We sell games and gifts for the home and want a sliding block puzzle for adults and for children from six years. Our range has none that stores closed, and our printed solution sheet is already made for the game below.

1. The field is four cells wide and five long. Ten blocks fill all but two cells: one of 2 x 2 cells, five of 1 x 2 and four single ones.
2. At the start the 2 x 2 block stands in the middle of the two far rows, with a lengthwise double on each side. A crosswise double lies in the middle of row three, between the two free cells. Rows four and five have a lengthwise double on each side and the singles between.
3. The exit is in the middle of the near end. The 2 x 2 block must slide out flat. No other block may pass.
4. One fingertip moves any block. Blocks must keep sliding through dry winters and humid summers indoors.
5. It closes for the shelf, and no block may get out while it is closed. Closing and opening must not jam.
6. In play, no loose part of the box may be left lying on the table.
7. Open or closed, it takes up no more than 150 x 170 mm and 40 mm in height.
8. It withstands a thumb pressing down anywhere with 100 N, and a block pushed against any side of the field with 100 N.
9. It meets EN 71-1 and EN 71-3.
10. We need 10,000 a year, at no more than 5 euros each from the factory.
11. The maker is a woodworking shop for small boxes and toys. It will buy no special tooling for this item, and it has no labour for fitting parts to each other one by one.

# The design

**Letting one block out and keeping nine in**

The exit has to be wider than the 2 x 2 block, so it is wide enough for every other block too. Width can't sort them. I could cut tracks in the floor and give the blocks tongues, but that means machining the floor and every block. Height does the job more cheaply: the large block is thinner than the rest and passes under a bridge that stops the others.

That rules out knobs as finger grips, since the large block's knob would have to pass under the bridge as well. A hollow in the top needs no height. I make it 4 mm deep, with sides that rise at over 40 degrees at the rim, so that a fingertip has something to push on. With 3 mm of wood below, the large block comes to 7 mm. The gate is 8.5 mm high and the other blocks are 11 mm, so they overlap the bridge by 2.5 mm, of which 2 mm is flat face after the 0.5 mm edge rounding.

**Cell size and play**

With the walls and gaps below, the outside length is five cells plus 29 mm. The 170 mm limit therefore allows a cell of 28 mm. I take 25 mm. It still holds a 19 mm hollow with 3 mm around it, and a 28 mm cell would need a fifth more board area, which the price doesn't favour.

The shop works in wood, so the blocks swell. I count on 1% across the grain over a year indoors, and next to nothing along it. Four blocks side by side can grow 1 mm. I give the field 1.6 mm of play each way: 101.6 x 126.6 mm. That leaves 0.6 mm in a humid summer for lacquer and cutting tolerances.

Play also lets a row stand out of line, and square corners would then meet head on. I round the upright corners to 4 mm. If five cells shrink by 1% in dry air, the play grows to 1.6 + 1.25 = 2.85 mm. With all of it as misalignment, two corner centres are 8.0 - 2.85 = 5.15 mm apart sideways and 8.0 mm apart in all. The contact then slopes by asin(5.15/8.0) = 40 degrees, against a friction angle of 31 degrees at a coefficient of 0.6. The corners slide past each other. Corners of 1.5 mm would slope by only asin(0.15/3.0) = 3 degrees and catch.

The gate is 53 mm wide for the 50 mm block. With blocks on both sides the large one can be 0.8 mm off centre, and the gate allows 1.5 mm.

**A lid that has somewhere to go**

A hinged lid doubles the footprint when open, to about 260 mm, and needs bought hinges. A sliding lid ends up on the table. A cover with the tray standing on top of it would be 32.5 + 26.5 = 59 mm high. So the tray stands inside the upturned cover during play, and the cover goes over the tray for storage. Both rims are level at 32.5 mm.

The cover now needs its own slot in front of the gate. Its sill lies 1 mm below the playing surface, so the large block steps down on the way out. The slot is 55.5 x 10 mm. That is 1.25 mm wider than the gate on each side, and the tray can shift 1.2 mm, so at nominal sizes the slot doesn't narrow the gate.

The slot must not let the block out when the cover is turned over. The sill then hangs 11 mm down from the cover's panel, which rests on rails 14.5 mm high. Its edge is 3.5 mm above the playing surface and blocks the upper half of the 7 mm block. The sill can only be as tall as the tray floor less the 1 mm step, so every millimetre off the floor comes off this overlap. At 8.5 mm nothing is left. That is why the floor is a 12 mm board.

A notch open to the cover's rim would save a strip, but the bridge over the gate would then have nothing behind it. I keep a bridge on the cover too, 5.5 mm high, for the tray's rail to lean on.

The tray has 1.2 mm of clearance at each side, where it swells, and 0.7 mm at each end. With upright sides its diagonal in section would be 117.4 mm, more than the cover's 117 mm inside, and a tilted lid could wedge. I undercut the floor's edges by 12 degrees. The longest diagonal is then 115.5 mm across, and 140.3 mm against 141 mm lengthwise. A curved notch in each long wall, about 37 mm long and 10.5 mm deep, bares the tray's sides for lifting it out.

**Strips on boards**

All the wood is rain tree, which is sold as acacia. Plywood would keep its size better, but its edges would show and it would be a second material to buy. Each box is a flat board with 6.5 mm strips glued on it. Long grain on the board carries the load, so the corners can be plain butt joints, with the long strips running through. The end strips set the inside width by their length. The grain of both boards runs lengthwise, so tray and cover move alike. If only the tray swelled, by 1% of 114.6 mm, 1.25 mm of the 2.4 mm clearance would be left.

At 10,000 a year, sawing and routing with stock cutters suits every piece:

- The small and long blocks are crosscut from one strip 11 mm thick, the large one from a wider, thinner strip. Hollow and outline are routed in one set-up, then the blocks are tumbled.
- The tray rails come from one bevelled strip. The gate is routed across the lower edge of the front one.
- The cover walls are crosscut and their outer edges rounded. The front wall is two strips: the slot is an open notch in the upper one, closed by the sill glued beneath it.
- The tray floor is crosscut with a tilted blade from a board with undercut edges.

Glue, clear lacquer and the white, blue and red paint for the hollows are bought as well.

**Putting it together**

On each board go one long strip, the end strips, then the other long strip. In the cover, the sill goes on before the notched wall. The glued boxes are sanded and lacquered, so the glue faces stay bare until then. The tray is lowered into the cover with gate and slot in line. The large block goes in through the slot, which proves the way out, and the other nine are laid in from above.

**Check against the brief**

The model below has no ledge outside the slot to carry the large block, so point 3 is missed. That holds up its release until the buyer has answered the question there.

1. and 2. Game and layout: met, with 18 of 20 cells filled.
3. Exit: missed. The large block slides flat only until half of it is out; it then tips over the sill, 17 mm above the table. It has 1.5 mm above it in the gate and 2 mm in the slot. The others overlap the bridge by 2.5 mm. A ledge that carried the large block until it is clear would make the box 154 + 25 = 179 mm long, over the 170 mm limit, but with 23 mm cells it would be 6 x 23 + 29 = 167 mm. How the ledge is held against a thumb's 100 N, and how hollows, gate and slot shrink with the cells, has to be worked out. Before I shrink every block for that, I ask the buyer: may the player hold it level from there?
4. Sliding: not shown yet. Swelling leaves 0.6 mm of play across the field and at least 0.35 mm along it, or 0.07 mm for each of five cells. Lacquer and the shop's cutting tolerances have to be added up against that, and if they take more, the field must grow. Corners: met by calculation even in dry air, with a slope of 40 degrees against 31 at a friction of 0.6, and to be tested on real blocks. One fingertip: met by the hollow's rim, which slopes by over 40 degrees against the same 31.
5. Closing: met on the shelf. The sill covers 3.5 mm of the large block, and the lid lies 3.5 mm above the others. Both diagonals clear the cover at nominal sizes, by 1.5 mm across and 0.7 mm lengthwise. If only the tray swelled, it would measure 115.5 + 1.1 = 116.6 mm across. That still clears the cover's 117 mm, where 0.7 mm of clearance a side, or 116 mm, would wedge it. The 0.4 mm left must also take up lacquer and tolerances, which I still have to total. Jamming in damp air is still to be tested.
6. Loose parts: met, as the cover is the stand.
7. Size: met, at 130 x 154 x 32.5 mm.
8. Loads: bending met by calculation, glue to be tested. The worst place is the cover's bridge: 100 N x 55.5 / 4 over a section modulus of 32.8 mm³ gives 42 MPa, against about 65 MPa for the wood. The gate's bridge sees about 32 MPa from a pushed block and 34 MPa from a thumb. With the tray lifted out, the front rail's two feet carry 100 N x 10.5 mm over 342 mm³, or 3 MPa of peeling stress, if I ignore its glued ends.
9. EN 71: to be tested. A small block fits the small-parts cylinder, so the box needs the warning for under threes.
10. Cost: not costed; the shop has to price it against the 5 euros. One timber, shared strips, butt joints and no hardware serve it.
11. Shop: met for tooling, with stock cutters. Doing without hand fitting hangs on the tolerances in points 4 and 5.

I accept some weak spots. Only weight holds the lid, so it can come off in a bag. The end strips hold boards that want to move over 1 mm across the grain, which strains their glue. That one I don't accept: before release, glued boxes must go through dry and damp air, and if glue or boards crack, the end strips need a joint that lets the boards move. And 540 cm³ of wood at 0.6 g/cm³ makes about 320 g, heavy for a hand puzzle. The thick floor is a third of that.

design.py (build123d, millimetres) builds the pieces and their assembly, and ends with product, the parts list, where each made piece names the folder of its shop programs.

FILE: design.py
"""Wooden sliding block puzzle: ten blocks in a tray that stands in its upturned cover."""
from build123d import *


# Blocks
CELL = 25
BLOCK_T = 11
LARGE_T = 7  # only the large block is low enough for the gate
BLOCK_EASE = 0.5
CORNER_R = 4  # two upright corners steer each other past a row that is out of line by the whole play
DIMPLE_D = 19
LARGE_DIMPLE_D = 21
DIMPLE_H = 4  # deep enough for a fingertip to pull on

# Field
COLUMNS, ROWS = 4, 5
PLAY = 1.6  # each way; four blocks side by side swell by 1 across the grain
FIELD_W, FIELD_L = COLUMNS * CELL + PLAY, ROWS * CELL + PLAY
PITCH_X, PITCH_Y = CELL + PLAY / COLUMNS, CELL + PLAY / ROWS

# Both boxes: strips glued on a solid board whose grain runs lengthwise
WALL = 6.5
HEIGHT = 32.5
PANEL_T = 6
FLOOR_Z = 18  # the playing surface
BEVEL = 0.4  # planed on the rail strip, sanded on the corners and underside of the glued tray

# Tray
TRAY_W, TRAY_L = FIELD_W + 2 * WALL, FIELD_L + 2 * WALL
FLOOR_T = FLOOR_Z - PANEL_T  # a plain board that runs out under the gate
UNDERCUT = 12  # degrees; keeps the tray's diagonal under the cover's inside width, so a tilted lid can't wedge
RAIL_H = HEIGHT - FLOOR_Z
GATE_W, GATE_H = 2 * CELL + 3, LARGE_T + 1.5

# Cover
SIDE_GAP, END_GAP = 1.2, 0.7  # more at the sides, as the tray swells across the grain
INNER_W, INNER_L = TRAY_W + 2 * SIDE_GAP, TRAY_L + 2 * END_GAP
COVER_W, COVER_L = INNER_W + 2 * WALL, INNER_L + 2 * WALL
WALL_H = HEIGHT - PANEL_T
EDGE_R = 1
NOTCH_L, NOTCH_H = 36, 10.5
SLOT_W, SLOT_H = 55.5, 10
SILL_Z = FLOOR_Z - 1  # a step down on the way out
SILL_H = SILL_Z - PANEL_T
EXIT_H = HEIGHT - SILL_Z

ON_BASE = (Align.CENTER, Align.CENTER, Align.MIN)


def hollow_radius(width, depth):
    return (width**2 / 4 + depth**2) / (2 * depth)


def block(width, length, thickness, dimple):
    radius = hollow_radius(dimple, DIMPLE_H)
    with BuildPart() as p:
        Box(width, length, thickness, align=ON_BASE)
        fillet(p.edges().filter_by(Axis.Z), CORNER_R)
        fillet(p.edges().filter_by(Plane.XY), BLOCK_EASE)
        with Locations((0, 0, thickness - DIMPLE_H + radius)):
            Sphere(radius, mode=Mode.SUBTRACT)  # finger dimple
    return p.part


def make_small_block():
    return block(CELL, CELL, BLOCK_T, DIMPLE_D)


def make_long_block():
    return block(CELL, 2 * CELL, BLOCK_T, DIMPLE_D)


def make_large_block():
    return block(2 * CELL, 2 * CELL, LARGE_T, LARGE_DIMPLE_D)


def make_tray_floor():
    with BuildPart() as p:
        with BuildSketch(Plane.XY.offset(FLOOR_T)):
            Rectangle(TRAY_W, TRAY_L)
        extrude(amount=-FLOOR_T, taper=UNDERCUT)
        chamfer(p.edges() - p.edges().group_by(Axis.Z)[-1], BEVEL)
    return p.part


# Rails and walls lie along x, with their outer face toward -y.
def rail(length):
    with BuildPart() as p:
        Box(length, WALL, RAIL_H, align=ON_BASE)
        chamfer(p.edges().filter_by(Axis.X).group_by(Axis.Z)[-1], BEVEL)
    return p.part


def make_tray_side_rail():
    with BuildPart() as p:
        Box(TRAY_L, WALL, RAIL_H, align=ON_BASE)
        corners = p.edges().filter_by(Axis.Z).group_by(Axis.Y)[0]
        chamfer(p.edges().group_by(Axis.Z)[-1] + corners, BEVEL)
    return p.part


def make_tray_end_rail():
    return rail(FIELD_W)


def make_tray_exit_rail():
    with BuildPart() as p:
        add(rail(FIELD_W))
        Box(GATE_W, WALL, GATE_H, align=ON_BASE, mode=Mode.SUBTRACT)
    return p.part


def make_cover_panel():
    with BuildPart() as p:
        Box(COVER_W, COVER_L, PANEL_T, align=ON_BASE)
        fillet(p.edges() - p.edges().group_by(Axis.Z)[-1], EDGE_R)
    return p.part


def make_cover_side_wall():
    radius = hollow_radius(NOTCH_L, NOTCH_H)
    with BuildPart() as p:
        with BuildSketch(Plane.XZ):
            Rectangle(COVER_L, WALL_H, align=(Align.CENTER, Align.MIN))
            with Locations((0, WALL_H - NOTCH_H + radius)):
                Circle(radius, mode=Mode.SUBTRACT)  # finger notch
        extrude(amount=WALL / 2, both=True)
        outer = p.faces().sort_by(Axis.Y)[0].edges().sort_by(Axis.Z)[1:]
        corners = p.edges().filter_by(Axis.Y).group_by(Axis.Z)[-1]
        fillet(outer + corners, EDGE_R)
    return p.part


def end_wall(height):
    with BuildPart() as p:
        Box(INNER_W, WALL, height, align=ON_BASE)
        fillet(p.edges().group_by(Axis.Z)[-1].sort_by(Axis.Y)[0], EDGE_R)
    return p.part


def make_cover_end_wall():
    return end_wall(WALL_H)


def make_cover_exit_wall():
    """Glued on the sill, its notch becomes a slot with square corners."""
    with BuildPart() as p:
        add(end_wall(EXIT_H))
        Box(SLOT_W, WALL, SLOT_H, align=ON_BASE, mode=Mode.SUBTRACT)
    return p.part


def make_cover_sill():
    with BuildPart() as p:
        Box(INNER_W, WALL, SILL_H, align=ON_BASE)
    return p.part


def cell(column, row, turn=0):
    """The middle of a block on the field; row 1 is the far one."""
    return Location(((column - (COLUMNS + 1) / 2) * PITCH_X, ((ROWS + 1) / 2 - row) * PITCH_Y, FLOOR_Z), (0, 0, turn))


def side(angle, inside, z):
    """A rail or wall of a frame with that inside size: 0 front, 90 right, 180 back, 270 left."""
    return Rot(0, 0, angle) * Pos(0, -(inside + WALL) / 2, z)


if __name__ == "__main__":
    side_wall, side_rail = make_cover_side_wall(), make_tray_side_rail()
    long_block, small_block = make_long_block(), make_small_block()
    assembly = Compound(children=[
        Location() * make_cover_panel(),  # Cover panel-1
        *[side(a, INNER_W, PANEL_T) * side_wall for a in (90, 270)],  # Cover side wall
        side(180, INNER_L, PANEL_T) * make_cover_end_wall(),  # Cover end wall-1
        side(0, INNER_L, PANEL_T) * make_cover_sill(),  # Cover sill-1
        side(0, INNER_L, SILL_Z) * make_cover_exit_wall(),  # Cover exit wall-1
        Location((0, 0, PANEL_T)) * make_tray_floor(),  # Tray floor-1
        *[side(a, FIELD_W, FLOOR_Z) * side_rail for a in (90, 270)],  # Tray side rail
        side(180, FIELD_L, FLOOR_Z) * make_tray_end_rail(),  # Tray end rail-1
        side(0, FIELD_L, FLOOR_Z) * make_tray_exit_rail(),  # Tray exit rail-1
        cell(2.5, 1.5) * make_large_block(),  # Large block-1
        *[cell(c, r) * long_block for r in (1.5, 4.5) for c in (1, 4)],  # Long block
        cell(2.5, 3, 90) * long_block,  # Long block-5
        *[cell(c, r) * small_block for r in (4, 5) for c in (2, 3)],  # Small block
    ])

    # The wood is rain tree, which is sold as acacia, and the dimples are painted white, blue and red
    def wood(name):
        return {name: {"folder": name.lower().replace(" ", "_"), "material": "acacia", "finish": "acacia"}}

    def frame(side_1, ends, side_2, panel):
        """The glue lines of a box: the sides to the panel, and the ends between the sides."""
        return [[s, other, "glue"] for s in (side_1, side_2) for other in (panel, *ends)]

    def from_above(copies):
        return [{"put": [c], "from": [0, 0, 1], "travel": HEIGHT} for c in copies]

    THUMB = 100  # N
    PANEL, FLOOR = "Cover panel-1", "Tray floor-1"
    WALLS = ["Cover side wall-1", "Cover end wall-1", "Cover sill-1", "Cover exit wall-1", "Cover side wall-2"]
    RAILS = ["Tray side rail-1", "Tray end rail-1", "Tray exit rail-1", "Tray side rail-2"]

    # Over a game every block slides in both x and y: a small one up to 3 x 4 cells, a lengthwise long one 3 x 3,
    # the crosswise one 2 x 4, and the large one 2 x 3 and then right out through gate and slot. A joint has one axis and
    # runs with the other blocks still, so each is the block's opening move, as far as the next block or rail
    X, Y = [1, 0, 0], [0, 1, 0]
    LEFT = {"long near left": PITCH_Y, "small near left": -PITCH_X}
    RIGHT = {"long near right": PITCH_Y, "small near right": PITCH_X}
    MIDDLE = {**LEFT, **RIGHT, "small far left": -PITCH_Y, "small far right": -PITCH_Y}
    SLIDES = {  # name: copy, axis, range, moves that make room for it
        "long far left": ("Long block-1", Y, [-PITCH_Y, 0], {}),
        "long far right": ("Long block-2", Y, [-PITCH_Y, 0], {}),
        "long near left": ("Long block-3", Y, [0, PITCH_Y], {}),
        "long near right": ("Long block-4", Y, [0, PITCH_Y], {}),
        "small near left": ("Small block-3", X, [-PITCH_X, PITCH_X], {"long near left": PITCH_Y, **RIGHT}),
        "small near right": ("Small block-4", X, [-PITCH_X, PITCH_X], {"long near right": PITCH_Y, **LEFT}),
        "small far left": ("Small block-1", Y, [-PITCH_Y, 0], LEFT),
        "small far right": ("Small block-2", Y, [-PITCH_Y, 0], RIGHT),
        "long crosswise": ("Long block-5", Y, [-PITCH_Y, 0], MIDDLE),
        "large": ("Large block-1", Y, [-PITCH_Y, 0], {**MIDDLE, "long crosswise": -PITCH_Y}),
    }
    OPENING = {**MIDDLE, "long crosswise": -PITCH_Y, "large": -PITCH_Y}  # brings the large block one row toward the gate

    product = {
        "name": "Sliding block puzzle",
        "yearly": 10000,
        "pieces": {
            **wood("Cover panel"), **wood("Cover side wall"), **wood("Cover end wall"),
            **wood("Cover sill"), **wood("Cover exit wall"),
            **wood("Tray floor"), **wood("Tray side rail"), **wood("Tray end rail"), **wood("Tray exit rail"),
            **wood("Large block"), **wood("Long block"), **wood("Small block"),
        },
        "bodies": {"cover": [PANEL, *WALLS], "tray": [FLOOR, *RAILS], **{name: [s[0]] for name, s in SLIDES.items()}},
        "joins": [
            *frame(WALLS[0], WALLS[1:-1], WALLS[-1], PANEL), *frame(RAILS[0], RAILS[1:-1], RAILS[-1], FLOOR),
            ["Cover end wall-1", PANEL, "glue"], ["Cover sill-1", PANEL, "glue"], ["Cover exit wall-1", "Cover sill-1", "glue"],
            ["Tray end rail-1", FLOOR, "glue"], ["Tray exit rail-1", FLOOR, "glue"],
        ],
        "joints": [
            # Once the tray is out, the cover is turned over and put on it as a lid
            {"name": "lift", "type": "slide", "on": "cover", "moves": "tray", "at": [0, 0, PANEL_T], "axis": [0, 0, 1],
             "range": [0, HEIGHT], "comes_out": True},
            *[{"name": name, "type": "slide", "on": "tray", "moves": name, "at": [0, 0, FLOOR_Z], "axis": axis,
               "range": travel, "after": after, "lifts_off": True} for name, (_, axis, travel, after) in SLIDES.items()],
        ],
        "order": [
            {"put": [PANEL]}, *from_above(WALLS),
            {"group": "tray", "steps": [{"put": [FLOOR]}, *from_above(RAILS)]},
            *from_above(["@tray"]),
            {"put": ["Large block-1"], "from": [0, -1, 0], "travel": COVER_L},  # in by the way out, which proves slot and gate
            *from_above([s[0] for name, s in SLIDES.items() if name != "large"]),
        ],
        "show": [
            *[{"move": {"long far left": to, "long far right": to}, "seconds": 0.5} for to in (-PITCH_Y, 0)],
            *[{"move": {name: to}, "seconds": 0.55} for name, to in OPENING.items()],
            *[{"move": {"lift": to}, "seconds": 0.6} for to in (HEIGHT, 0)],
        ],
        "spec": {"size": [COVER_W, COVER_L, HEIGHT], "loads": [  # a thumb's full force on the floor and on both bridges
            {"on": FLOOR, "newtons": THUMB},
            {"on": "Tray exit rail-1", "newtons": THUMB, "at": [0, -FIELD_L / 2, FLOOR_Z + BLOCK_T], "way": [0, -1, 0]},
            {"on": "Cover exit wall-1", "newtons": THUMB, "at": [0, -(INNER_L + WALL) / 2, HEIGHT], "way": [0, 0, -1]},
        ]},
    }
